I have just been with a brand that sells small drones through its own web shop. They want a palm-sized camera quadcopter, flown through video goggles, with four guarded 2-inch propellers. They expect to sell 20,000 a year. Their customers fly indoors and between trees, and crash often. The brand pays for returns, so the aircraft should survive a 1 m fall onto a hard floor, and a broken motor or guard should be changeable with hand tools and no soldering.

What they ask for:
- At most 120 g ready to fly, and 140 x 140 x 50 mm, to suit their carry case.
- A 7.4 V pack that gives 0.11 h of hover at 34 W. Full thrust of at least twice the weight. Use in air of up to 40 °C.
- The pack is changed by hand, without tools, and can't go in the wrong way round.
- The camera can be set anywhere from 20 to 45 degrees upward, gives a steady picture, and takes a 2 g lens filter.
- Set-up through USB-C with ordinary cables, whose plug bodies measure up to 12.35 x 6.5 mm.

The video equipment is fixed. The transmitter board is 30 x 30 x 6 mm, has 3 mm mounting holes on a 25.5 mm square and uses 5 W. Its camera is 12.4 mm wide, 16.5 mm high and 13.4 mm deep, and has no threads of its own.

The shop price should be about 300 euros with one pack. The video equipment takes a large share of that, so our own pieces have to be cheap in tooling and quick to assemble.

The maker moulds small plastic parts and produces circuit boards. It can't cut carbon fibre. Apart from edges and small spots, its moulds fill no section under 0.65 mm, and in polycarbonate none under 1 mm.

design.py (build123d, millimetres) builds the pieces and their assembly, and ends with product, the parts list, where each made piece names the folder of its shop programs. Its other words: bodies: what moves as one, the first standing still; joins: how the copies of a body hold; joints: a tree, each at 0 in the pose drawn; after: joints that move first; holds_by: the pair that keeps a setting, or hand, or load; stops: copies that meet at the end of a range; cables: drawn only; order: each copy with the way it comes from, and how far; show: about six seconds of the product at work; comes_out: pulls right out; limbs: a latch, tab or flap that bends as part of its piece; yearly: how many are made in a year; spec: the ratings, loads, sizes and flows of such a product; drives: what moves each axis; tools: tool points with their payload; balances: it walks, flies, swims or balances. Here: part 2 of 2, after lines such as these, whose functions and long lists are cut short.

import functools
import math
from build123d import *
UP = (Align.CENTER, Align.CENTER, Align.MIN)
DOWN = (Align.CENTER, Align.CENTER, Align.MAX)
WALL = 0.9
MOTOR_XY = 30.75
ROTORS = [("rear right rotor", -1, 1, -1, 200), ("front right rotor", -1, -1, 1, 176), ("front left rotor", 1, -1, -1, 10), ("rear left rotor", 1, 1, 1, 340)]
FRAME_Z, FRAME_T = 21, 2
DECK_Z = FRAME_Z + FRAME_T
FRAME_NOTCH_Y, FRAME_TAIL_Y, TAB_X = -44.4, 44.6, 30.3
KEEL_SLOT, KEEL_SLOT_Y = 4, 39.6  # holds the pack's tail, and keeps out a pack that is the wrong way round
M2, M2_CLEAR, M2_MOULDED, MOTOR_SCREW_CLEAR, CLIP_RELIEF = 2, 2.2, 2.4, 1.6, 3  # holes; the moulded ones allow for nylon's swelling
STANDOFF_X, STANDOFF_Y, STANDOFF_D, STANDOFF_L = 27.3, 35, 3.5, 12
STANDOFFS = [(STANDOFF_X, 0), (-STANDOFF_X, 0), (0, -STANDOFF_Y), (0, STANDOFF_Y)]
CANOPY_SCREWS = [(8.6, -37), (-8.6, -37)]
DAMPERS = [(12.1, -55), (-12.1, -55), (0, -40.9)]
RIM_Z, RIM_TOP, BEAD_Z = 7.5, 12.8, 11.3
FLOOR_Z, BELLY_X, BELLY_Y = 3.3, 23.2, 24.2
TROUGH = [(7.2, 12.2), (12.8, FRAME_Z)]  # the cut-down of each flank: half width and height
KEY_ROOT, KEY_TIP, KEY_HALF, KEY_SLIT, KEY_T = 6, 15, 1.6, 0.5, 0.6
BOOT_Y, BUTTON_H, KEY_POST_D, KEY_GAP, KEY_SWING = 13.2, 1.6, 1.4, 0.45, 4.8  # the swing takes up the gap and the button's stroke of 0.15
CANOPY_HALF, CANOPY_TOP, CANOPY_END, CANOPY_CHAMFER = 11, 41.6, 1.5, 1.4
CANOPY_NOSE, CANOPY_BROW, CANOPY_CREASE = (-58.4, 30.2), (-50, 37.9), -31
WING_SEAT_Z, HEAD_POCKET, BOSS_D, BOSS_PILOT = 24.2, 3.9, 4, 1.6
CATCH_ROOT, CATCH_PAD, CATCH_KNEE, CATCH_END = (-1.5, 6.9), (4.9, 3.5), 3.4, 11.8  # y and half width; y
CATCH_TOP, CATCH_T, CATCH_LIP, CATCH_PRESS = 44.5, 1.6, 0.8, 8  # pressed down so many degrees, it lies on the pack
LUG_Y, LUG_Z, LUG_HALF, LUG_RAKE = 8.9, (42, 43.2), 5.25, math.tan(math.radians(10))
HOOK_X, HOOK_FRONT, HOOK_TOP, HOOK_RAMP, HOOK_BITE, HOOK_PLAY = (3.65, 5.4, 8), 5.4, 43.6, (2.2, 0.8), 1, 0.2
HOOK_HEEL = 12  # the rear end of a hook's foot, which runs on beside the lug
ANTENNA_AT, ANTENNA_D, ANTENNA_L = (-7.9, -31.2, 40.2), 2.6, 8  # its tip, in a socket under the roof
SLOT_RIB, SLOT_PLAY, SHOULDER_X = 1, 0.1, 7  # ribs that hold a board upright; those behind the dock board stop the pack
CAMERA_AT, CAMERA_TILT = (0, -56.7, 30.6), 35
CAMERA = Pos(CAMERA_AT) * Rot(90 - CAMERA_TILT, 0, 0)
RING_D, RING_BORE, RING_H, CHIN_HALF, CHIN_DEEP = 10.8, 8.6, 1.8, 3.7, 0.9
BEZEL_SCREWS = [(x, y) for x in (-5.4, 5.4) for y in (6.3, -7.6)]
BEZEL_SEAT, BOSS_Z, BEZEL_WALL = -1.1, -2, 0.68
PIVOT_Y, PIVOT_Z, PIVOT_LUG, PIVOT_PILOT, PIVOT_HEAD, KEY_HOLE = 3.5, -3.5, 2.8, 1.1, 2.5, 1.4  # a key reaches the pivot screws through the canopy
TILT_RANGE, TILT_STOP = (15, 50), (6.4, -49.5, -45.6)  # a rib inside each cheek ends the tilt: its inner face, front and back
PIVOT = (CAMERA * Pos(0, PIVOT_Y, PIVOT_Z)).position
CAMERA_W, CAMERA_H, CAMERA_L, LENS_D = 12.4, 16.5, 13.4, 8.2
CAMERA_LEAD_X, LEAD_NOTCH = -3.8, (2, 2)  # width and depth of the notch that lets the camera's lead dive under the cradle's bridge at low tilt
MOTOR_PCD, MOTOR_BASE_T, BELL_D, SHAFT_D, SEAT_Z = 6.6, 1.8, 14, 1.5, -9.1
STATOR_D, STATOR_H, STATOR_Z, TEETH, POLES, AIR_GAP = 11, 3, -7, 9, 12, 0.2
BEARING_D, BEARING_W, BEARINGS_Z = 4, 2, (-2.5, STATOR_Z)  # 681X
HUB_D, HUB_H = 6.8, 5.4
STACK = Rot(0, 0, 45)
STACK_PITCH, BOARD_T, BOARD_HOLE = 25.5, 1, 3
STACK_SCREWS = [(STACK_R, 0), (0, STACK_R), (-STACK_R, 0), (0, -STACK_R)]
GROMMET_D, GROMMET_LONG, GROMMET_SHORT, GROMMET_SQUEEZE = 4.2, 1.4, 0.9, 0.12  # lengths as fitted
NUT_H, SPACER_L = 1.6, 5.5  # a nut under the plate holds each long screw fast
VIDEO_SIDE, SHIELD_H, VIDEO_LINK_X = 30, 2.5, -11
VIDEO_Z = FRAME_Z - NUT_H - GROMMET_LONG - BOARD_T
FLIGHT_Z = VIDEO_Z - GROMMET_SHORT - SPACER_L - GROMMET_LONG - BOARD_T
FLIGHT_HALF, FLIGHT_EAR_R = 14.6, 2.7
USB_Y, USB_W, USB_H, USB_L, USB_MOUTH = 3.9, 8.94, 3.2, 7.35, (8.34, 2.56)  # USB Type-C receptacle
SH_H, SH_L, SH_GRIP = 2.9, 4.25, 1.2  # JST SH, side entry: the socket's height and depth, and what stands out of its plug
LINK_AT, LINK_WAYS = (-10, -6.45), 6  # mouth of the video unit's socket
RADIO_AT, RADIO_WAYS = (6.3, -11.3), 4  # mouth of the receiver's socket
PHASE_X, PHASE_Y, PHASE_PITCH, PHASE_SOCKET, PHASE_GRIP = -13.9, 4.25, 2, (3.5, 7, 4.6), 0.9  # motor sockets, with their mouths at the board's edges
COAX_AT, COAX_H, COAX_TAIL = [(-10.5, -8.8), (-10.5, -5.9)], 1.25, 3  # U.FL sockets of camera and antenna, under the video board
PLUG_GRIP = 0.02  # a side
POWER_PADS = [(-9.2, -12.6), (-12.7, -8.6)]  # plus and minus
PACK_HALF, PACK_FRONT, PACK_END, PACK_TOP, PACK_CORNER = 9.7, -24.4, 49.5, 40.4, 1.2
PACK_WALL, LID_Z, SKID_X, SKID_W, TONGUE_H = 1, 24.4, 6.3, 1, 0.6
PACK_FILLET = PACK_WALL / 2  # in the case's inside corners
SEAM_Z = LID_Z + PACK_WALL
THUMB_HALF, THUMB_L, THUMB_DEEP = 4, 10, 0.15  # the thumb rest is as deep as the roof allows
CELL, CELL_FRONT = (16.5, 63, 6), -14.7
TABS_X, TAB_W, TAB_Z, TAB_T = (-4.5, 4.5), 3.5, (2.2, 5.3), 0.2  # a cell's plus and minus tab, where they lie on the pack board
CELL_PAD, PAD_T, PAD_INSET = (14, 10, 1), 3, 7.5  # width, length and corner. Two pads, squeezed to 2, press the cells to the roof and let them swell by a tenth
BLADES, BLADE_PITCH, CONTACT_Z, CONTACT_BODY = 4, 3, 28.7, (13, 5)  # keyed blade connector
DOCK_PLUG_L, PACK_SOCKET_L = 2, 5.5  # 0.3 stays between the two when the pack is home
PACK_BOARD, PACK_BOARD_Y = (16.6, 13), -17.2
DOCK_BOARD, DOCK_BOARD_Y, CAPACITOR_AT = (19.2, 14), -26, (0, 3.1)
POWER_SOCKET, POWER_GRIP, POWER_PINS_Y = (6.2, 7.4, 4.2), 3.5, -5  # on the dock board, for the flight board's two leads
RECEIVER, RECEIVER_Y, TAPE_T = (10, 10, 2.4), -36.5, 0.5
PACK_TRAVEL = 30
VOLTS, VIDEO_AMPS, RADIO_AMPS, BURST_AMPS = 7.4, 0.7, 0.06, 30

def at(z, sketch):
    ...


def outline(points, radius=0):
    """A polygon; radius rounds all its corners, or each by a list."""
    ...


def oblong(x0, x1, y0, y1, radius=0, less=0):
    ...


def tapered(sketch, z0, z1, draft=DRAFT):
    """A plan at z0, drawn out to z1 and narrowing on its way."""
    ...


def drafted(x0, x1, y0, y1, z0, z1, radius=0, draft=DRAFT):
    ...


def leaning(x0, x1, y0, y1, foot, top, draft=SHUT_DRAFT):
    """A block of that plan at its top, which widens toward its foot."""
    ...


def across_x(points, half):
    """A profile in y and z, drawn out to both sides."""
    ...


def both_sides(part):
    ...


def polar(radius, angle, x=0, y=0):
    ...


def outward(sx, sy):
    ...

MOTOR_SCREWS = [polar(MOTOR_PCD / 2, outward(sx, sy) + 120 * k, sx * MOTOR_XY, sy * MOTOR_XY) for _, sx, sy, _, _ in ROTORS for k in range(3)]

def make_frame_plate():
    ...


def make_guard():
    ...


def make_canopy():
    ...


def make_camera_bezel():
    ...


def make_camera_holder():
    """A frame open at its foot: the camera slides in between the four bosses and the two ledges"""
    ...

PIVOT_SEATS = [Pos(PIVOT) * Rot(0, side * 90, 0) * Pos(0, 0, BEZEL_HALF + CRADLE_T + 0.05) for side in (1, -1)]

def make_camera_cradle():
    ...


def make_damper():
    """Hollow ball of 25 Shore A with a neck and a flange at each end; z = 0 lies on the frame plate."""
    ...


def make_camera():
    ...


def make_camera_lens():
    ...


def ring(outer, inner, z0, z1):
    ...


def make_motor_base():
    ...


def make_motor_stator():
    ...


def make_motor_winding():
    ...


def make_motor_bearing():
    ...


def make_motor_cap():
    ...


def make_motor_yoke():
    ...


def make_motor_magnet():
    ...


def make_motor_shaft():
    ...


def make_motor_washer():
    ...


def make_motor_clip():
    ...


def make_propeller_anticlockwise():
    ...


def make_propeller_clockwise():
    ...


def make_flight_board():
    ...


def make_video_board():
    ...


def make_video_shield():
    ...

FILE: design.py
def make_coax_socket():
    """U.FL, with a barrel of 2 mm."""
    with BuildPart() as socket:
        Box(2.6, 2.6, 0.4, align=UP)
        Cylinder(1, COAX_H, align=UP)
    return socket.part


def make_coax_plug():
    """U.FL, as it sits on its socket; the lead leaves toward -x."""
    with BuildPart() as plug:
        with Locations((0, 0, 0.5)):
            Cylinder(1.3, 1.8, align=UP)
        extrude(at(COAX_H, oblong(-COAX_TAIL, 0, -0.65, 0.65)), amount=1.05)
        Cylinder(1 - PLUG_GRIP, COAX_H, align=UP, mode=Mode.SUBTRACT)
    return plug.part


def make_grommet():
    """At its free length, which the nuts squeeze; z = 0 is the board's underside."""
    bore, waist, outer = M2 / 2, BOARD_HOLE / 2, GROMMET_D / 2
    foot, top = -GROMMET_SHORT / (1 - GROMMET_SQUEEZE), BOARD_T + GROMMET_LONG / (1 - GROMMET_SQUEEZE)
    with BuildPart() as grommet:
        with BuildSketch(Plane.XZ):
            add(outline([(bore, foot), (outer - 0.4, foot), (outer, foot + 0.4), (outer, 0), (waist, 0), (waist, BOARD_T), (outer, BOARD_T), (outer, top - 0.3), (outer - 0.3, top), (bore, top)]))
        revolve(axis=Axis.Z)
    return grommet.part


def make_usb_socket():
    """Under a board that lies on z = 0; the mouth is at x = 0 and faces -x."""
    with BuildPart() as socket:
        with BuildSketch(Plane.YZ):
            with Locations((0, -USB_H / 2)):
                RectangleRounded(USB_W, USB_H, 1.3)
        extrude(amount=USB_L)
        with BuildSketch(Plane.YZ):
            with Locations((0, -USB_H / 2)):
                RectangleRounded(*USB_MOUTH, 1)
        extrude(amount=6.2, mode=Mode.SUBTRACT)
    return socket.part


def make_usb_tongue():
    with BuildPart() as tongue:
        with BuildSketch(Plane.YZ.offset(4.2)):
            with Locations((0, -USB_H / 2)):
                RectangleRounded(*(size + 2 * PLUG_GRIP for size in USB_MOUTH), 1)
        extrude(amount=2)
        extrude(at(-USB_H / 2 - 0.35, oblong(1.5, 4.3, -3.35, 3.35)), amount=0.7)
    return tongue.part


def sh_socket(ways):
    """JST SH, under a board that lies on z = 0; the mouth is at x = 0 and faces -x."""
    half = ways / 2 + 1
    with BuildPart() as socket:
        extrude(oblong(0, SH_L, -half, half), amount=-SH_H)
        extrude(at(-0.5, oblong(0, 3, 0.5 - half, half - 0.5)), amount=1 - SH_H, mode=Mode.SUBTRACT)
    return socket.part


def sh_plug(ways):
    half = ways / 2 + 1
    with BuildPart() as plug:
        extrude(at(-0.5, oblong(0, 3, 0.5 - half - PLUG_GRIP, half - 0.5 + PLUG_GRIP)), amount=1 - SH_H)
        extrude(at(-0.2, oblong(-SH_GRIP, 0, -half, half)), amount=0.4 - SH_H)
    return plug.part


def make_link_socket():
    return sh_socket(LINK_WAYS)


def make_link_plug():
    return sh_plug(LINK_WAYS)


def make_receiver_socket():
    return sh_socket(RADIO_WAYS)


def make_receiver_plug():
    return sh_plug(RADIO_WAYS)


def keyed_nose(size, grip=0):
    """What of a plug lies in its socket; two cut corners key it."""
    deep, half, low, high = size[0] - 0.7, size[1] / 2 - 0.5 + grip, 0.6, size[2] - 0.5
    with BuildPart() as nose:
        extrude(Plane.YZ * outline([(0.7 - half, low), (half - 0.7, low), (half, low + 0.7), (half, high), (-half, high), (-half, low + 0.7)]), amount=deep)
    return nose.part


def keyed_socket(size):
    """On a board's face z = 0; the mouth is at x = 0 and faces -x."""
    deep, wide, high = size
    with BuildPart() as socket:
        extrude(oblong(0, deep, -wide / 2, wide / 2), amount=high)
        add(keyed_nose(size), mode=Mode.SUBTRACT)
    return socket.part


def keyed_plug(size, grip):
    _, wide, high = size
    with BuildPart() as plug:
        add(keyed_nose(size, PLUG_GRIP))
        extrude(at(0.3, oblong(-grip, 0, -wide / 2, wide / 2)), amount=high - 0.3)
    return plug.part


def make_motor_socket():
    return keyed_socket(PHASE_SOCKET)


def make_motor_plug():
    return keyed_plug(PHASE_SOCKET, PHASE_GRIP)


def make_power_socket():
    return keyed_socket(POWER_SOCKET)


def make_power_plug():
    return keyed_plug(POWER_SOCKET, POWER_GRIP)


def make_antenna():
    with BuildPart() as antenna:
        Cylinder(ANTENNA_D / 2, ANTENNA_L, align=UP)
        chamfer(antenna.edges().filter_by(GeomType.CIRCLE), 0.3)
    return antenna.part


def make_receiver():
    with BuildPart() as receiver:
        Box(*RECEIVER[:2], 1, align=DOWN)
        with Locations((-1.6, 0, -1)):
            Box(5, 5, 0.9, align=DOWN)
        with Locations((3.2, -1, -1)):
            Box(2.4, 6, RECEIVER[2] - 1, align=DOWN)  # ceramic antenna
    return receiver.part


def make_receiver_tape():
    with BuildPart() as tape:
        Box(*RECEIVER[:2], TAPE_T, align=DOWN)
    return tape.part


# ---------------------------------------------------------------- pack and dock

def hook_window():
    """Through the roof and up to a hook's underside, whose ramp of 20 degrees presses the catch down."""
    (inner, upright, _), (run, rise), low = HOOK_X, HOOK_RAMP, LUG_Z[1] - HOOK_BITE
    with BuildPart() as window:
        add(leaning(inner - 0.05, upright - 0.05, HOOK_FRONT - 0.05, LUG_Y + 0.1, PACK_TOP - PACK_WALL - 0.1, HOOK_TOP))
        add(across_x([(HOOK_FRONT - run, SEAM_Z), (HOOK_FRONT - run, low + 2 * rise), (HOOK_FRONT + run, low), (CATCH_END, low), (CATCH_END, SEAM_Z)], PACK_HALF), mode=Mode.INTERSECT)
    return window.part


@functools.cache
def pack_room():
    roof = PACK_TOP - PACK_WALL
    with BuildPart() as room:
        add(drafted(-PACK_HALF + PACK_WALL, PACK_HALF - PACK_WALL, PACK_FRONT + PACK_WALL, PACK_END - PACK_WALL, SEAM_Z, roof))
        fillet(room.edges() - room.edges().group_by(Axis.Z)[0], PACK_FILLET)
        for y in (PACK_BOARD_Y + SLOT_PLAY, PACK_BOARD_Y - BOARD_T - SLOT_PLAY - SLOT_RIB - 0.2):
            add(both_sides(drafted(PACK_BOARD[0] / 2 - 1, PACK_HALF + 1, y, y + SLOT_RIB + 0.2, roof, SEAM_Z + 1)), mode=Mode.SUBTRACT)
        add(leaning(-CONTACT_BODY[0] / 2 - 0.15, CONTACT_BODY[0] / 2 + 0.15, PACK_FRONT - 1, PACK_FRONT + 2, SEAM_Z, CONTACT_Z + CONTACT_BODY[1] / 2 + 0.3))
        add(both_sides(hook_window()))
    return room.part


@functools.cache
def make_pack_case():
    back = lambda z: (LUG_Y - HOOK_PLAY + (LUG_Z[1] - z) * LUG_RAKE, z)
    low = LUG_Z[1] - HOOK_BITE
    with BuildPart() as hook:
        add(drafted(HOOK_X[0], HOOK_X[2], HOOK_FRONT, back(low)[0] + 0.05, PACK_TOP - 0.1, HOOK_TOP))
        add(across_x([back(low - 0.5), back(HOOK_TOP + 1), (CATCH_END, HOOK_TOP + 1), (CATCH_END, low - 0.5)], PACK_HALF), mode=Mode.SUBTRACT)
        add(drafted(HOOK_X[1] + 0.2, HOOK_X[2] - 0.2, HOOK_FRONT + 1, HOOK_HEEL, PACK_TOP - 0.2, low))  # the foot spreads the pull over the roof
    with BuildPart() as case:
        add(drafted(-PACK_HALF, PACK_HALF, PACK_FRONT, PACK_END, SEAM_Z, PACK_TOP, PACK_CORNER))
        chamfer(case.edges().group_by(Axis.Z)[-1], 0.6)
        add(both_sides(hook.part))
        add(pack_room(), mode=Mode.SUBTRACT)
        add(across_x([(PACK_END - THUMB_L, PACK_TOP), (PACK_END, PACK_TOP - THUMB_DEEP), (PACK_END, PACK_TOP)], THUMB_HALF), mode=Mode.SUBTRACT)  # thumb rest
        extrude(at(PACK_TOP, oblong(-4.5, 4.5, 20.5, 27, 1.2)), amount=-0.08, mode=Mode.SUBTRACT)  # badge recess
    return case.part


def keel(inset):
    """What of the lid stands in the plate's slot, or with inset its hollow."""
    half = KEEL_SLOT / 2 - SLOT_PLAY
    plan = oblong(-half, half, KEEL_SLOT_Y + 0.6, PACK_END - 2, 1.3 - inset, inset)
    return tapered(plan, SEAM_Z if inset else LID_Z, FRAME_Z + 0.2 + inset)


@functools.cache
def make_pack_lid():
    with BuildPart() as lid:
        extrude(at(LID_Z, oblong(-PACK_HALF, PACK_HALF, PACK_FRONT, PACK_END, PACK_CORNER)), amount=PACK_WALL)
        extrude(at(SEAM_Z, oblong(-PACK_HALF, PACK_HALF, PACK_FRONT, PACK_END, 0.6, PACK_WALL + 0.1)), amount=TONGUE_H)  # tongue that locates the case
        extrude(at(SEAM_Z, oblong(-PACK_HALF, PACK_HALF, PACK_FRONT, PACK_END, 0.4, 2 * PACK_WALL + 0.05)), amount=TONGUE_H, mode=Mode.SUBTRACT)
        extrude(at(SEAM_Z, oblong(-CONTACT_BODY[0] / 2, CONTACT_BODY[0] / 2, PACK_FRONT, PACK_FRONT + PACK_WALL + 0.2)), amount=TONGUE_H)
        skid = across_x([(PACK_FRONT + 1, LID_Z), (PACK_FRONT + 4, DECK_Z), (FRAME_TAIL_Y - 1, DECK_Z), (FRAME_TAIL_Y + 1, LID_Z)], SKID_W / 2)
        with Locations((SKID_X, 0), (-SKID_X, 0)):
            add(skid)
        add(keel(0))
        add(keel(PACK_WALL), mode=Mode.SUBTRACT)
    return lid.part


def make_cell_pad():
    with BuildPart() as pad:
        with BuildSketch():
            RectangleRounded(*CELL_PAD)
        extrude(amount=PAD_T)
    return pad.part


def make_cell():
    """The front face is y = 0; both tabs are folded onto the pack board."""
    wide, long, thick = CELL
    reach = CELL_FRONT - PACK_BOARD_Y
    with BuildPart() as cell:
        extrude(oblong(-wide / 2, wide / 2, 0, long), amount=thick)
        fillet(cell.edges() - cell.edges().group_by(Axis.Y)[0], 1)  # the drawn pouch is round at its sides and its folded end
        low, high = TAB_Z
        tab = across_x([(0, high), (-reach, high), (-reach, low), (TAB_T - reach, low), (TAB_T - reach, high - TAB_T), (0, high - TAB_T)], TAB_W / 2)
        with Locations(*[(x, 0) for x in TABS_X]):
            add(tab)
    return cell.part


def contact_board(size):
    with BuildPart() as board:
        with BuildSketch():
            RectangleRounded(*size, 0.8)
        extrude(amount=BOARD_T)
    return board.part


def make_pack_board():
    return contact_board(PACK_BOARD)


def make_dock_board():
    return contact_board(DOCK_BOARD)


def contact_body(length):
    """A connector's housing on a board's face z = 0."""
    w, h = CONTACT_BODY[0] / 2, CONTACT_BODY[1] / 2
    with BuildPart() as body:
        extrude(outline([(-w, -h), (w, -h), (w, h), (-w, h)], 0.5), amount=length)
    return body.part


def make_pack_socket():
    length = PACK_SOCKET_L
    with BuildPart() as socket:
        add(contact_body(length))
        with Locations((0, 0, length)):
            with GridLocations(BLADE_PITCH, 0, BLADES, 1):
                Box(0.7, 3.2, 5, align=DOWN, mode=Mode.SUBTRACT)
        for place in GridLocations(BLADE_PITCH, 0, BLADES, 1):
            add(place * tapered(oblong(-0.8, 0.8, -2.05, 2.05), length, length - 0.5, 40), mode=Mode.SUBTRACT)  # lead-in
    return socket.part


def make_dock_plug():
    return contact_body(DOCK_PLUG_L)


def make_dock_blade():
    with BuildPart() as blade:
        with Locations((0, 0, DOCK_PLUG_L)):
            Box(0.6, 3, 4.5, align=UP)
        chamfer(blade.edges().group_by(Axis.Z)[-1], 0.2)
    return blade.part


def make_capacitor():
    with BuildPart() as can:
        Box(6.6, 6.6, 0.8, align=UP)
        Cylinder(3.15, 7.7, align=UP)
        fillet(can.edges().group_by(Axis.Z)[-1], 0.4)
    return can.part


# ---------------------------------------------------------------- fasteners

def button_screw(d, length, head, high, key):
    """Button head screw with a hexagon socket; the head's underside is z = 0."""
    with BuildPart() as screw:
        with BuildSketch(Plane.XZ):
            with BuildLine():
                Polyline((key * 0.7, high), (0, high), (0, -length), (d * 0.38, -length), (d / 2, d * 0.12 - length), (d / 2, 0), (head / 2, 0), (head / 2, high * 0.25))
                RadiusArc((head / 2, high * 0.25), (key * 0.7, high), -head * 0.45)
            make_face()
        revolve(axis=Axis.Z)
        with BuildSketch(Plane.XY.offset(high)):
            RegularPolygon(key / 2, 6, major_radius=False)
        extrude(amount=-high * 0.7, mode=Mode.SUBTRACT)
    return screw.part


SCREWS = {"Frame screw": (2, 6, 3.5, 1.1, 1.3), "Stack screw": (2, 18, 3.5, 1.1, 1.3), "Canopy screw": (2, 7, 3.5, 1.1, 1.3),
          "Motor screw": (1.4, 3.5, 2.6, 0.8, 0.9), "Pivot screw": (1.4, 4, PIVOT_HEAD, 0, 0.9), "Camera screw": (1.2, 3.5, 1.8, 0.6, 0.7)}


def make_frame_screw():
    return button_screw(*SCREWS["Frame screw"])


def make_stack_screw():
    return button_screw(*SCREWS["Stack screw"])


def make_canopy_screw():
    return button_screw(*SCREWS["Canopy screw"])


def make_motor_screw():
    return button_screw(*SCREWS["Motor screw"])


def make_pivot_screw():
    """Countersunk; the top of its head is z = 0."""
    d, length, head, _, key = SCREWS["Pivot screw"]
    with BuildPart() as screw:
        with BuildSketch(Plane.XZ):
            add(outline([(0, 0), (0, -length), (d * 0.38, -length), (d / 2, d * 0.12 - length), (d / 2, (d - head) / 2), (head / 2, 0)]))
        revolve(axis=Axis.Z)
        with BuildSketch():
            RegularPolygon(key / 2, 6, major_radius=False)
        extrude(amount=-0.5, mode=Mode.SUBTRACT)
    return screw.part


def make_camera_screw():
    return button_screw(*SCREWS["Camera screw"])


def make_standoff():
    with BuildPart() as standoff:
        add(ring(STANDOFF_D, 2, -STANDOFF_L, 0))
        chamfer(standoff.edges().filter_by(GeomType.CIRCLE).group_by(SortBy.RADIUS)[-1], 0.2)
    return standoff.part


def make_stack_spacer():
    return ring(4, 2.2, -SPACER_L, 0)


def make_plate_nut():
    """ISO 4032 M2."""
    with BuildPart() as nut:
        with BuildSketch():
            RegularPolygon(2, 6, major_radius=False)
        extrude(amount=NUT_H)
        Hole(M2 / 2)
    return nut.part


def make_stack_nut():
    """ISO 10511 M2, with a nylon insert."""
    with BuildPart() as nut:
        add(make_plate_nut())
        with Locations((0, 0, NUT_H)):
            Cone(1.9, 1.6, 0.6, align=UP)
        Hole(M2 / 2)
    return nut.part


# ---------------------------------------------------------------- places

OVER = Rot(180, 0, 0)
STATORS = [Pos(sx * MOTOR_XY, sy * MOTOR_XY, FRAME_Z) * Rot(0, 0, outward(sx, sy)) for _, sx, sy, _, _ in ROTORS]
PROPS = [Pos(sx * MOTOR_XY, sy * MOTOR_XY, FRAME_Z + SEAT_Z - HUB_H) * Rot(0, 0, angle) for _, sx, sy, _, angle in ROTORS]
FLIGHT, VIDEO = STACK * Pos(0, 0, FLIGHT_Z), STACK * Pos(0, 0, VIDEO_Z)
PHASE_SOCKETS = [FLIGHT * Rot(0, 0, outward(sx, sy) + 135) * Pos(PHASE_X, PHASE_Y, BOARD_T) for _, sx, sy, _, _ in ROTORS]
LINKS = [FLIGHT * Pos(LINK_AT), VIDEO * Pos(VIDEO_LINK_X, 0)]
RADIO = FLIGHT * Pos(RADIO_AT) * Rot(0, 0, 90)
USB = FLIGHT * Pos(-FLIGHT_HALF - 0.2, USB_Y)
COAX_SOCKETS = [VIDEO * Pos(place) * OVER for place in COAX_AT]
# The lower cell is turned over, so that its plus tab lies under the upper cell's minus tab
CELL_SEAM = Pos(0, CELL_FRONT, PACK_TOP - PACK_WALL - CELL[2])
CELLS = [CELL_SEAM * Rot(0, 180, 0), CELL_SEAM]
FORWARD, AFT = Rot(90, 0, 0), Rot(90, 0, 0) * Rot(0, 180, 0)  # an upright board whose top faces the nose, or the tail
# Two pads on the lid, and one between the tabs, which takes the cells' weight in a crash
CELL_PADS = [*[Pos(0, CELL_FRONT + y, SEAM_Z) for y in (PAD_INSET, CELL[1] - PAD_INSET)], Pos(0, PACK_BOARD_Y + TAB_T, CELL_SEAM.position.Z) * AFT]
PACK_BOARD_AT = Pos(0, PACK_BOARD_Y, PACK_TOP - PACK_WALL - SLOT_PLAY - PACK_BOARD[1] / 2) * FORWARD
DOCK_BOARD_AT = Pos(0, DOCK_BOARD_Y, DECK_Z + DOCK_BOARD[1] / 2) * FORWARD
DOCK_PLUG_AT = Pos(0, DOCK_BOARD_Y, CONTACT_Z) * AFT
POWER_AT = DOCK_BOARD_AT * Pos(0, -DOCK_BOARD[1] / 2 - FRAME_T, BOARD_T) * Rot(0, 0, 90)  # its mouth is flush with the plate's underside
ROOF_RAKE = math.degrees(math.atan2(CANOPY_TOP - CANOPY_BROW[1], CANOPY_CREASE - CANOPY_BROW[0]))
UNDER_ROOF = Pos(0, CANOPY_CREASE + WALL * 0.1, CANOPY_TOP - WALL) * Rot(ROOF_RAKE, 0, 0) * Pos(0, RECEIVER_Y - CANOPY_CREASE)

if __name__ == "__main__":
    base, stator, winding, bearing = make_motor_base(), make_motor_stator(), make_motor_winding(), make_motor_bearing()
    cap, yoke, magnet, shaft, washer, clip = make_motor_cap(), make_motor_yoke(), make_motor_magnet(), make_motor_shaft(), make_motor_washer(), make_motor_clip()
    clockwise, anticlockwise, damper, grommet, cell = make_propeller_clockwise(), make_propeller_anticlockwise(), make_damper(), make_grommet(), make_cell()
    frame_screw, stack_screw, canopy_screw = make_frame_screw(), make_stack_screw(), make_canopy_screw()
    motor_screw, pivot_screw, camera_screw = make_motor_screw(), make_pivot_screw(), make_camera_screw()
    standoff, spacer, plate_nut, nut = make_standoff(), make_stack_spacer(), make_plate_nut(), make_stack_nut()
    shield, coax, coax_plug, blade, pad = make_video_shield(), make_coax_socket(), make_coax_plug(), make_dock_blade(), make_cell_pad()
    link_socket, link_plug, motor_socket, motor_plug = make_link_socket(), make_link_plug(), make_motor_socket(), make_motor_plug()
    assembly = Compound(children=[
        Pos(0, 0, FRAME_Z) * make_frame_plate(),  # Frame plate-1
        Location() * make_guard(),  # Guard-1
        Location() * make_canopy(),  # Canopy-1
        *[Pos(x, y, FRAME_Z) * standoff for x, y in STANDOFFS],  # Standoff
        *[Pos(x, y, DECK_Z if y else WING_SEAT_Z) * frame_screw for x, y in STANDOFFS],  # Frame screw
        *[Pos(x, y, RIM_Z) * OVER * frame_screw for x, y in STANDOFFS],  # Frame screw
        *[Pos(x, y, FRAME_Z) * OVER * canopy_screw for x, y in CANOPY_SCREWS],  # Canopy screw
        *[place * base for place in STATORS],  # Motor base
        *[place * stator for place in STATORS],  # Motor stator
        *[place * winding for place in STATORS],  # Motor winding
        *[place * Pos(0, 0, z) * bearing for place in STATORS for z in BEARINGS_Z],  # Motor bearing
        *[place * cap for place in STATORS],  # Motor cap
        *[place * yoke for place in STATORS],  # Motor yoke
        *[place * Rot(0, 0, k * 360 / POLES) * magnet for place in STATORS for k in range(POLES)],  # Motor magnet
        *[place * shaft for place in STATORS],  # Motor shaft
        *[place * washer for place in STATORS],  # Motor washer
        *[place * clip for place in STATORS],  # Motor clip
        *[Pos(x, y, DECK_Z) * motor_screw for x, y in MOTOR_SCREWS],  # Motor screw
        *[place * clockwise for place in PROPS[0::2]],  # Propeller clockwise
        *[place * anticlockwise for place in PROPS[1::2]],  # Propeller anticlockwise
        *[Pos(x, y, DECK_Z) * Rot(0, 0, turn) * damper for (x, y), turn in zip(DAMPERS, (0, 180, 90))],  # Damper
        Location() * make_camera_cradle(),  # Camera cradle-1
        CAMERA * make_camera_bezel(),  # Camera bezel-1
        CAMERA * make_camera_holder(),  # Camera holder-1
        CAMERA * make_camera(),  # Camera-1
        CAMERA * make_camera_lens(),  # Camera lens-1
        *[CAMERA * Pos(x, y, BEZEL_SEAT) * camera_screw for x, y in BEZEL_SCREWS],  # Camera screw
        *[seat * pivot_screw for seat in PIVOT_SEATS],  # Pivot screw
        *[Pos(x, y, DECK_Z) * stack_screw for x, y in STACK_SCREWS],  # Stack screw
        *[Pos(x, y, FRAME_Z - NUT_H) * plate_nut for x, y in STACK_SCREWS],  # Plate nut
        *[Pos(x, y, z) * grommet for z in (VIDEO_Z, FLIGHT_Z) for x, y in STACK_SCREWS],  # Grommet
        *[Pos(x, y, VIDEO_Z - GROMMET_SHORT) * spacer for x, y in STACK_SCREWS],  # Stack spacer
        *[Pos(x, y, FLIGHT_Z - GROMMET_SHORT) * Rot(0, 0, 0 if y == 0 else 90) * OVER * nut for x, y in STACK_SCREWS],  # Stack nut
        VIDEO * make_video_board(),  # Video board-1
        *[VIDEO * side * shield for side in (Pos(0, 0, BOARD_T), OVER)],  # Video shield
        *[place * coax for place in COAX_SOCKETS],  # Coax socket
        *[place * coax_plug for place in COAX_SOCKETS],  # Coax plug
        LINKS[1] * make_link_socket(),  # Video socket-1
        Pos(ANTENNA_AT) * OVER * make_antenna(),  # Antenna-1
        FLIGHT * make_flight_board(),  # Flight board-1
        USB * make_usb_socket(),  # USB socket-1
        USB * make_usb_tongue(),  # USB tongue-1
        LINKS[0] * link_socket,  # Link socket-1
        *[place * link_plug for place in LINKS],  # Link plug
        *[place * motor_socket for place in PHASE_SOCKETS],  # Motor socket
        *[place * motor_plug for place in PHASE_SOCKETS],  # Motor plug
        RADIO * make_receiver_socket(),  # Receiver socket-1
        RADIO * make_receiver_plug(),  # Receiver plug-1
        UNDER_ROOF * make_receiver_tape(),  # Receiver tape-1
        UNDER_ROOF * Pos(0, 0, -TAPE_T) * make_receiver(),  # Receiver-1
        DOCK_BOARD_AT * make_dock_board(),  # Dock board-1
        DOCK_BOARD_AT * Pos(*CAPACITOR_AT, BOARD_T) * make_capacitor(),  # Capacitor-1

        POWER_AT * make_power_socket(),  # Power socket-1
        POWER_AT * make_power_plug(),  # Power plug-1
        DOCK_PLUG_AT * make_dock_plug(),  # Dock plug-1
        *[DOCK_PLUG_AT * place * blade for place in GridLocations(BLADE_PITCH, 0, BLADES, 1)],  # Dock blade
        Location() * make_pack_case(),  # Pack case-1
        Location() * make_pack_lid(),  # Pack lid-1
        *[place * pad for place in CELL_PADS],  # Cell pad
        *[place * cell for place in CELLS],  # Cell
        PACK_BOARD_AT * make_pack_board(),  # Pack board-1
        Pos(0, PACK_BOARD_Y - BOARD_T, CONTACT_Z) * FORWARD * make_pack_socket(),  # Pack socket-1
    ])


# ---------------------------------------------------------------- product

def way(rows, place=Location(), body="frame"):
    """Points of a cable, from rows of a point and a direction in that place's frame."""
    plane = Plane(place)
    world = lambda v: plane.from_local_coords(Vector(v))
    return [[body, [round(c, 2) for c in world(row[:3])], [round(c, 2) for c in (world(row[3:]) - plane.origin).normalized()]] for row in rows]


def lead(d, finish, through):
    return {"d": d, "finish": finish, "through": through}


def motor_leads(sx, sy):
    """Three 26 AWG phases from the plug, over the trough's sill and under the arm, to the motor's base."""
    arm, under, motor = -1.1 * sx * sy, FRAME_Z - 0.55, -MOTOR_XY * math.sqrt(2) + 3.4
    return [lead(0.9, "black rubber", way([(PHASE_X - PHASE_GRIP, PHASE_Y + k * PHASE_PITCH, TROUGH[0][1] + 0.55, -1, 0, 0), (-19.2, PHASE_Y - 1 + k * 1.3, 16, -0.7, -0.25, 1),
                                           (-24.5, (PHASE_Y + 4 * arm) / 5 + k, under, -1, (arm - PHASE_Y) / 16, 0), (-31, arm + k, under, -1, 0, 0), (motor, k, under - 0.5, -1, 0, 0)],
                                          STACK * Rot(0, 0, outward(sx, sy) + 135))) for k in (-1, 0, 1)]


def video_leads():
    """Six ways from the video board's plug down to the flight board's: plus, ground, receive, send, ground, control."""
    colours, (x, y) = ["red", "grey", "white", "white", "grey", "white"], LINK_AT
    return [lead(0.5, f"{colour} plastic", way([(VIDEO_LINK_X - SH_GRIP, k - 2.5, VIDEO_Z - SH_H / 2, -1, 0, 0), (-14.5, 0.75 * k - 4.2, 13, 0, -0.4, -1),
                                                (-14.5, 0.75 * k - 5.2, FLIGHT_Z + 0.5, 0, -0.3, -1), (-13.7, 0.85 * k - 6.4, FLIGHT_Z - SH_H / 2, 1, -0.9, -0.3),
                                                (x - SH_GRIP, y + k - 2.5, FLIGHT_Z - SH_H / 2, 1, -0.2, 0)], STACK)) for k, colour in enumerate(colours)]


def receiver_leads():
    """Four ways from the receiver, down through the plate and between the boards, round the flight board's edge to its plug: receive, send, ground, and plus on pin 1."""
    x, y = RADIO_AT
    return [lead(0.5, f"{colour} plastic", way([(4.8, 3 + k, -TAPE_T - 1, 0, 0, -1)], UNDER_ROOF)
                 + way([(5.4, -31 + 0.6 * k, 28, 0, 0.3, -1), (5.4, -28.2 + 0.6 * k, FRAME_Z + 1, 0.1, 0.5, -1), (6.3, -22.6, 18.9 + 0.55 * k, 0.2, 1, -0.25)])
                 + way([(-5, -14, 15.3 + 0.55 * k, 1, 0.25, -0.1), (1, -13.8, 15.2 + 0.55 * k, 1, 0, -0.1), (x + 0.4 + 0.6 * k, -15.05, FLIGHT_Z + 0.3, 0, 0, -1), (x + k, y - SH_GRIP, FLIGHT_Z - SH_H / 2, 0, 1, 0)], STACK))
            for k, colour in zip((-1.5, -0.5, 0.5, 1.5), ("grey", "white", "black", "red"))]


def power_lead(side, colour, pad):
    """20 AWG from the power plug along the nose to the flight board, onto which it is soldered before that is fitted."""
    x, y, z = (FLIGHT * Pos(*pad, BOARD_T)).position
    return lead(1.5, f"{colour} rubber", way([(-POWER_GRIP, -side * BLADE_PITCH / 2, POWER_SOCKET[2] / 2, -1, 0, 0)], POWER_AT)
                + way([(side * 1.7, -24.4, z + 3.6, side * 0.2, 1, -0.05), (side * 3.05, -18.8, z + 2.9, side * 0.1, 1, -0.35), (x, y, z, -side * 0.2, 0.5, -1)]))


def coax_end(socket):
    return way([(-COAX_TAIL, 0, COAX_H + 0.5, 1, 0, 0)], socket)


MOTOR = "brushless outrunner motor 1103, 14000 KV, 2S, 8 A, shaft 1.5"
AIR_UNIT = "digital video air unit O4, 30 x 30 x 6, 3.7 to 13.2 V, 5 W"
CAMERA_UNIT = "FPV camera module O4, 1/2 inch sensor, 117.6 degrees"
USB_UNIT = "USB Type-C receptacle, 16 pins"
DOCK_UNIT = "blade battery plug, 4 ways, 3 mm pitch, 30 A"
STILL = {"Motor base": 1, "Motor stator": 1, "Motor winding": 1, "Motor bearing": 2}
TURNING = {"Motor cap": 1, "Motor yoke": 1, "Motor magnet": POLES, "Motor shaft": 1, "Motor washer": 1, "Motor clip": 1}
PROPELLERS = ["Propeller clockwise-1", "Propeller anticlockwise-1", "Propeller clockwise-2", "Propeller anticlockwise-2"]


def copies(name, first, last):
    return [f"{name}-{k}" for k in range(first, last + 1)]


def of_motor(k, parts):
    return [copy for name, count in parts.items() for copy in copies(name, k * count + 1, (k + 1) * count)]


def made(folder, material, finish):
    return {"folder": folder, "material": material, "finish": finish}


def bought(name, material, finish, grams, **more):
    return {"bought": name, "material": material, "finish": finish, "grams": grams, **more}


def thread(male, d, pitch, x, y, z0, z1):
    return {"male": male, "d": d, "pitch": pitch, "from": [x, y, z0], "to": [x, y, z1]}


def screw(name, pitch, grams):
    d, length, _, high, _ = SCREWS[name]
    head = "button head" if high else "countersunk"
    kind = f"{head} socket screw M{d}x{length} with a nylon locking patch" if pitch > 0 else f"thread-forming {head} socket screw {d}x{length} for plastics"
    return bought(kind, "alloy steel 42CrMo4", "blackened steel", grams, threads=[thread(True, d, pitch, 0, 0, 0 if high else -0.6, -length)])


def put(names, side=None, travel=None):
    return {"put": names, **({"from": [round(v, 3) for v in side], "travel": travel} if travel else {})}


ABOVE, BELOW, SIGHT = (0, 0, 1), (0, 0, -1), Plane(CAMERA).z_dir
BLACK = "#1d1d1f plastic"

product = {
    "name": "Defender 20 Lite 2-inch FPV quadcopter",
    "yearly": 20000,
    "balances": True,
    "pieces": {
        "Frame plate": made("frame_plate", "FR4", "#26272a plastic"),
        "Guard": made("guard", "PA6", BLACK),
        "Canopy": made("canopy", "PA6", "#2a2a2d plastic"),
        "Camera cradle": made("camera_cradle", "PA6", BLACK),
        "Camera bezel": made("camera_bezel", "PA6", "#2a2a2d plastic"),
        "Camera holder": made("camera_holder", "PA6", BLACK),
        "Damper": made("damper", "silicone", "black rubber"),
        "Grommet": made("grommet", "silicone", "black rubber"),
        "Propeller clockwise": made("propeller_clockwise", "PA6", "#8a8a8e plastic"),  # both hands are of grey nylon, as smoked polycarbonate doesn't fill blades so thin
        "Propeller anticlockwise": made("propeller_anticlockwise", "PA6", "#8a8a8e plastic"),
        "Pack case": made("pack_case", "PC-ABS V0", "#2a2a2d plastic"),
        "Pack lid": made("pack_lid", "PC-ABS V0", "#2a2a2d plastic"),
        "Cell pad": made("cell_pad", "foam", "dark grey foam"),
        "Flight board": made("flight_board", "FR4", "black"),
        "Dock board": made("dock_board", "FR4", "black"),
        "Pack board": made("pack_board", "FR4", "green"),
        "Motor base": bought(MOTOR, "aluminium 7075", "black anodised", 0.28, threads=[thread(False, 1.4, 0.3, *polar(MOTOR_PCD / 2, 120 * k), 0, -MOTOR_BASE_T) for k in range(3)]),
        "Motor stator": bought(MOTOR, "electrical steel M270-35A", "steel", 0.8),
        "Motor winding": bought(MOTOR, "copper", "copper", 0.65),
        "Motor bearing": bought(MOTOR, "bearing steel 100Cr6", "steel", 0.11),
        "Motor cap": bought(MOTOR, "aluminium 7075", "black anodised", 0.25),
        "Motor yoke": bought(MOTOR, "mild steel S235", "blackened steel", 0.8),
        "Motor magnet": bought(MOTOR, "neodymium magnet", "nickel", 0.05),
        "Motor shaft": bought(MOTOR, "stainless steel 420", "stainless steel", 0.19),
        "Motor washer": bought(MOTOR, "brass C260", "brass", 0.004),
        "Motor clip": bought(MOTOR, "spring steel", "steel", 0.008),
        "Camera": bought(CAMERA_UNIT, "plastic and glass-epoxy", "#18181a plastic", 2.9),
        "Camera lens": bought(CAMERA_UNIT, "glass", "#35577a plastic", 0.1),
        "Video board": bought(AIR_UNIT, "glass-epoxy", "#9a9a90 plastic", 2.4),
        "Video shield": bought(AIR_UNIT, "aluminium", "aluminium", 1.3),
        "Coax socket": bought(AIR_UNIT, "brass", "brass", 0.04),
        "Coax plug": bought("U.FL coaxial plug, right angle", "brass C260", "gold", 0.04),
        "Video socket": bought(AIR_UNIT, "PA6", "white plastic", 0.1),
        "Antenna": bought("helical stub antenna 5.8 GHz on a 0.8 mm coaxial lead", "copper and plastic", "black plastic", 0.2),
        "Receiver": bought("radio receiver module 2.4 GHz, 10 x 10, 5 V 0.3 W, ceramic antenna", "glass-epoxy", "dark green plastic", 0.45),
        "Receiver tape": bought("double-sided foam tape 10 x 10 x 0.5", "foam", "dark grey foam", 0.02),
        "USB socket": bought(USB_UNIT, "stainless steel 304", "stainless steel", 0.5),
        "USB tongue": bought(USB_UNIT, "PA6", "black plastic", 0.1),
        "Link socket": bought("JST SH socket, 6 ways, side entry", "PA6", "white plastic", 0.1),
        "Link plug": bought("JST SH plug, 6 ways", "PA6", "white plastic", 0.06),
        "Receiver socket": bought("JST SH socket, 4 ways, side entry", "PA6", "white plastic", 0.08),
        "Receiver plug": bought("JST SH plug, 4 ways", "PA6", "white plastic", 0.04),
        "Motor socket": bought("keyed motor socket, 3 blade contacts, 2 mm pitch, 9 A, side entry", "PA6", "black plastic", 0.15),
        "Motor plug": bought("keyed motor plug, 3 blade contacts, 2 mm pitch, 9 A", "PA6", "black plastic", 0.12),
        "Power socket": bought("keyed power socket, 2 blade contacts, 3 mm pitch, 30 A, right angle", "PA6", "black plastic", 0.35),
        "Power plug": bought("keyed power plug, 2 blade contacts, 3 mm pitch, 30 A", "PA6", "black plastic", 0.45),
        "Capacitor": bought("polymer capacitor 220 uF 16 V, 6.3 x 7.7", "aluminium", "aluminium", 0.4),
        "Dock plug": bought(DOCK_UNIT, "PA6", "black plastic", 0.3),
        "Dock blade": bought(DOCK_UNIT, "brass C260", "gold", 0.07),
        "Pack socket": bought("blade battery socket, 4 ways, 3 mm pitch, 30 A", "PA6", "black plastic", 0.8),
        "Cell": bought("lithium polymer pouch cell 6 x 16.5 x 63, 3.7 V, 600 mAh, 95C", "cell in aluminium foil", "aluminium", 14.6),
        "Frame screw": screw("Frame screw", 0.4, 0.18),
        "Stack screw": screw("Stack screw", 0.4, 0.41),
        "Canopy screw": screw("Canopy screw", -0.6, 0.19),
        "Motor screw": screw("Motor screw", 0.3, 0.055),
        "Pivot screw": screw("Pivot screw", -0.45, 0.05),
        "Camera screw": screw("Camera screw", -0.4, 0.03),
        "Standoff": bought("round aluminium standoff M2 x 12, outside 3.5", "aluminium 6061-T6", "black anodised", 0.22, threads=[thread(False, 2, 0.4, 0, 0, 0, -STANDOFF_L)]),
        "Stack spacer": bought(f"round spacer M2 x {SPACER_L}, bore 2.2, outside 4, nylon", "PA6", "black plastic", 0.055),
        "Plate nut": {"bought": "ISO4032 M2", "finish": "blackened steel"},
        "Stack nut": {"bought": "ISO10511 M2"},
    },
    "bodies": {
        "frame": ["Frame plate-1"],  # the cradle and the two boards float on silicone, and are taken as fast to it
        **{name: of_motor(k, TURNING) + [PROPELLERS[k]] for k, (name, *_) in enumerate(ROTORS)},
        "camera": ["Camera bezel-1", "Camera holder-1", "Camera-1", "Camera lens-1", *copies("Camera screw", 1, 4), *copies("Pivot screw", 1, 2)],
        "pack": ["Pack case-1", "Pack lid-1", *copies("Cell pad", 1, 3), "Cell-1", "Cell-2", "Pack board-1", "Pack socket-1"],
    },
    "joins": [
        *[[PROPELLERS[k], f"Motor shaft-{k + 1}", "press"] for k in range(4)],  # on three ribs, not all round
        *[[f"Motor socket-{k}", "Flight board-1", "solder"] for k in range(1, 5)],
        *[[f"Motor plug-{k}", f"Motor socket-{k}", "press"] for k in range(1, 5)],  # this and the other plugs hold by their spring contacts and pull out by hand
        *[[f"Coax socket-{k}", "Video board-1", "solder"] for k in (1, 2)], *[[f"Coax plug-{k}", f"Coax socket-{k}", "press"] for k in (1, 2)],
        ["USB socket-1", "Flight board-1", "solder"], ["USB tongue-1", "USB socket-1", "press"], ["Link socket-1", "Flight board-1", "solder"],
        ["Link plug-1", "Link socket-1", "press"], ["Link plug-2", "Video socket-1", "press"],
        ["Receiver socket-1", "Flight board-1", "solder"], ["Receiver plug-1", "Receiver socket-1", "press"],
        ["Receiver tape-1", "Canopy-1", "glue"], ["Receiver-1", "Receiver tape-1", "glue"], ["Antenna-1", "Canopy-1", "glue"],
        ["Dock plug-1", "Dock board-1", "solder"], ["Capacitor-1", "Dock board-1", "solder"], ["Power socket-1", "Dock board-1", "solder"], ["Power plug-1", "Power socket-1", "press"],
        ["Pack socket-1", "Pack board-1", "solder"], ["Cell-1", "Pack board-1", "solder"], ["Cell-2", "Pack board-1", "solder"],
        ["Cell-1", "Cell-2", "glue"], ["Cell pad-1", "Pack lid-1", "glue"], ["Cell pad-2", "Pack lid-1", "glue"], ["Cell pad-3", "Cell-1", "glue"],  # double-sided tape
        ["Pack lid-1", "Pack case-1", "weld"],  # ultrasonic; the ridge that melts is not drawn
    ],
    "joints": [
        *[{"name": name, "type": "hinge", "on": "frame", "moves": name, "at": [sx * MOTOR_XY, sy * MOTOR_XY, FRAME_Z + SEAT_Z], "axis": [0, 0, 1]} for name, sx, sy, _, _ in ROTORS],
        {"name": "camera tilt", "type": "hinge", "on": "frame", "moves": "camera", "at": list(PIVOT), "axis": [-1, 0, 0], "range": [angle - CAMERA_TILT for angle in TILT_RANGE],
         "holds_by": ["Pivot screw-1", "Camera cradle-1"]},  # set by hand while both pivot screws are eased
        {"name": "pack", "type": "slide", "on": "frame", "moves": "pack", "at": [0, 0, CONTACT_Z], "axis": [0, 1, 0], "range": [0, PACK_TRAVEL], "comes_out": True,
         "after": {"catch": -CATCH_PRESS}, "holds_by": ["Canopy-1", "Pack case-1"]},
    ],
    "limbs": [{"name": "catch", "of": "Canopy-1", "box": [[-7.5, CANOPY_END + 0.1, PACK_TOP], [7.5, CATCH_END + 1, CATCH_TOP + 1]], "at": [0, CATCH_ROOT[0] + 1, CANOPY_TOP], "axis": [1, 0, 0], "range": [-CATCH_PRESS, 0]},
              {"name": "boot key", "of": "Guard-1", "box": [[-KEY_HALF - 0.2, KEY_ROOT + 0.1, FLOOR_Z - 1], [KEY_HALF + 0.2, KEY_TIP + 0.2, FLIGHT_Z]], "at": [0, KEY_ROOT, FLOOR_Z + KEY_T / 2],
               "axis": [1, 0, 0], "range": [0, KEY_SWING]}],  # its last degree presses the button, which is drawn solid
    "stops": [{"joint": "pack", "at": 0, "between": ["Pack case-1", "Canopy-1"]},
              *[{"joint": "camera tilt", "at": angle - CAMERA_TILT, "between": ["Camera holder-1", "Camera cradle-1"]} for angle in TILT_RANGE]],
    # 0.68 mN m an ampere: 4.4 A steady, and 7.3 A at full throttle. A rotor hovers at about 23,000 rpm and 1.8 mN m, lifts two and a half times its share at 5 mN m
    # and 37,000 rpm, and nears 50,000 only in fast flight. As on all small quadcopters no motor has a current sensor of its own: each speed controller
    # caps its duty at 0.6, lowers the cap with the speed that it reads from the back-EMF, and lets go of a motor that stalls.
    "drives": [{"joint": name, "by": [f"Motor stator-{k + 1}", f"Motor yoke-{k + 1}"], "rated": 0.003, "peak": 0.005, "speed": 300000} for k, (name, *_) in enumerate(ROTORS)],
    "tools": [{"on": "Camera bezel-1", "at": list((CAMERA * Pos(0, 0, RING_H)).position), "payload_kg": 0.002}],  # a lens filter
    # Rails
    #   VBAT  7.4 V (8.4 full), 4.5 A in hover, 30 A in a burst: cells in series and a 30 A fuse on the pack board, blade connector, dock board with the capacitor,
    #         power plug, two 20 AWG leads, flight board. It feeds the four speed controllers, their gate drivers and, by the six-way lead, the video unit (0.7 A).
    #   +5V   4.7 V behind its diode, 0.5 A, converter on the flight board or USB: receiver, by its four-way lead, and the 3.3 V regulator.
    #   +3V3  0.3 A, regulator on the flight board: processor, gyro and the speed controllers' processors.
    # The pack goes in one way only. It is charged in an adapter of its own, by all four blades, and not with a cell below 3 V; USB doesn't charge it. No chip cuts it off when it is low,
    # which would drop the aircraft: the flight board measures its voltage and warns the pilot.
    # Each motor: three half bridges of 12 A on the flight board, a three-way plug of 9 A, three 26 AWG leads under its arm, for 7.3 A at the peak.
    # Camera and antenna: coaxial leads to plugs under the video board. Stop: the radio's arming switch and loss of signal, through the receiver; pulling the pack cuts all rails.
    # The flight board blocks the motors while USB has voltage. It feeds the video unit through a switch, and on the ground cuts that and the motors at 100 degrees C.
    "cables": [
        *[cable for _, sx, sy, _, _ in ROTORS for cable in motor_leads(sx, sy)],
        *video_leads(), *receiver_leads(),
        power_lead(1, "red", POWER_PADS[0]), power_lead(-1, "black", POWER_PADS[1]),
        # The camera's lead lies in a bow, which lets the pod shake and the camera tilt
        lead(1, "black rubber", way([(CAMERA_LEAD_X, 1.4, RING_H - 0.2 - CAMERA_L, 0, 0.3, -1)], CAMERA, "camera")
             + way([(-4.3, -40, 24.4, 0, 1, 0.3), (-4.3, -34, 27, -0.1, 1, 0), (-4.8, -28.6, 22.6, -0.15, 0.6, -1), (-6.1, -22.8, 19.3, -0.2, 1, -0.3), (-5.8, -18.6, 16.9, 0.45, 0.8, -0.6)]) + coax_end(COAX_SOCKETS[0])),
        lead(0.8, "grey rubber", way([(*ANTENNA_AT[:2], ANTENNA_AT[2] - ANTENNA_L, 0, 0, -1), (-6.2, -28.4, 22.6, 0.05, 0.5, -1), (-7.6, -22.8, 19.4, -0.3, 1, -0.2), (-8, -16.8, 16.8, 0.4, 0.8, -0.6)]) + coax_end(COAX_SOCKETS[1])),
    ],
    "order": [
        put(["Frame plate-1"]),
        put(copies("Stack screw", 1, 4), ABOVE, 25), put(copies("Plate nut", 1, 4), BELOW, 20),
        *[put(of_motor(k, STILL) + of_motor(k, TURNING), BELOW, 20) for k in range(4)],
        put(copies("Motor screw", 1, 12), ABOVE, 10),
        put(copies("Standoff", 3, 4), BELOW, 15), put(copies("Frame screw", 3, 4), ABOVE, 10),
        {"group": "video unit", "steps": [put(["Video board-1", "Video shield-1", "Video shield-2", "Coax socket-1", "Coax socket-2", "Video socket-1"]), put(copies("Grommet", 1, 4), ABOVE, 8)]},
        put(["@video unit"], BELOW, 25),
        put(copies("Damper", 1, 3), ABOVE, 12),
        {"group": "pod", "steps": [put(["Camera holder-1"]), put(["Camera-1", "Camera lens-1"], -Plane(CAMERA).y_dir, 20), put(["Camera bezel-1"], SIGHT, 10), put(copies("Camera screw", 1, 4), SIGHT, 8),
                                   put(["Camera cradle-1"], -SIGHT, 25), put(["Pivot screw-1"], (1, 0, 0), 8), put(["Pivot screw-2"], (-1, 0, 0), 8)]},
        put(["@pod"], ABOVE, 25),
        {"group": "dock", "steps": [put(["Dock board-1"]), put(["Capacitor-1", "Power socket-1"], (0, -1, 0), 10), put(["Dock plug-1", *copies("Dock blade", 1, BLADES)], (0, 1, 0), 10)]},
        {"group": "canopy", "steps": [put(["Canopy-1"]), put(["Receiver tape-1"], BELOW, 20), put(["Receiver-1"], BELOW, 20), put(["Antenna-1"], BELOW, 20), put(["@dock"], BELOW, 20)]},
        put(["@canopy"], ABOVE, 25), put(copies("Canopy screw", 1, 2), BELOW, 10),
        # The leads of camera, antenna and receiver hang through the plate's slot, and are plugged in from below
        put(copies("Coax plug", 1, 2), BELOW, 15), put(copies("Stack spacer", 1, 4), BELOW, 15),
        {"group": "flight unit", "steps": [put(["Flight board-1"]), put(["USB socket-1", "USB tongue-1"], BELOW, 8), put(["Link socket-1", "Receiver socket-1"], BELOW, 8),
                                           put(copies("Motor socket", 1, 4), ABOVE, 8), put(copies("Grommet", 5, 8), ABOVE, 8)]},
        put(["@flight unit"], BELOW, 20), put(copies("Stack nut", 1, 4), BELOW, 8),
        *[put([f"Motor plug-{k}"], (sx, sy, 0), 6) for k, (_, sx, sy, _, _) in enumerate(ROTORS, 1)],
        put(copies("Link plug", 1, 2), (-1, -1, 0), 8), put(["Receiver plug-1"], (1, -1, 0), 8), put(["Power plug-1"], BELOW, 12),
        put(copies("Standoff", 1, 2), BELOW, 15), put(copies("Frame screw", 1, 2), ABOVE, 10),
        put(["Guard-1"], BELOW, 30), put(copies("Frame screw", 5, 8), BELOW, 10),
        put(PROPELLERS, BELOW, 15),
        {"group": "cells", "steps": [put(["Pack board-1"]), put(["Pack socket-1"], (0, -1, 0), 10), put(["Cell-1"], (0, 1, 0), 10), put(["Cell-2"], (0, 1, 0), 70), put(["Cell pad-3"], (1, 0, 0), 18)]},
        {"group": "lid", "steps": [put(["Pack lid-1"]), put(copies("Cell pad", 1, 2), ABOVE, 8)]},
        {"group": "pack", "steps": [put(["Pack case-1"]), put(["@cells"], BELOW, 20), put(["@lid"], BELOW, 8)]},
        put(["@pack"], (0, 1, 0), 75),
    ],
    "show": [
        {"move": {"catch": -CATCH_PRESS}, "seconds": 0.3}, {"move": {"pack": 20}, "seconds": 0.6}, {"move": {"pack": 0}, "seconds": 0.6}, {"move": {"catch": 0}, "seconds": 0.3},
        {"move": {"camera tilt": 12}, "seconds": 0.3}, {"move": {"camera tilt": 0}, "seconds": 0.3},
        {"move": {name: hand * 360 for name, _, _, hand, _ in ROTORS}, "seconds": 1.2, "steady": True},
        {"move": {name: hand * 2880 for name, _, _, hand, _ in ROTORS}, "seconds": 3, "steady": True},
    ],
    "spec": {"size": [125, 125, 44.5], "grams": 108, "volts": VOLTS, "watts": 34, "run_hours": 0.11},
}
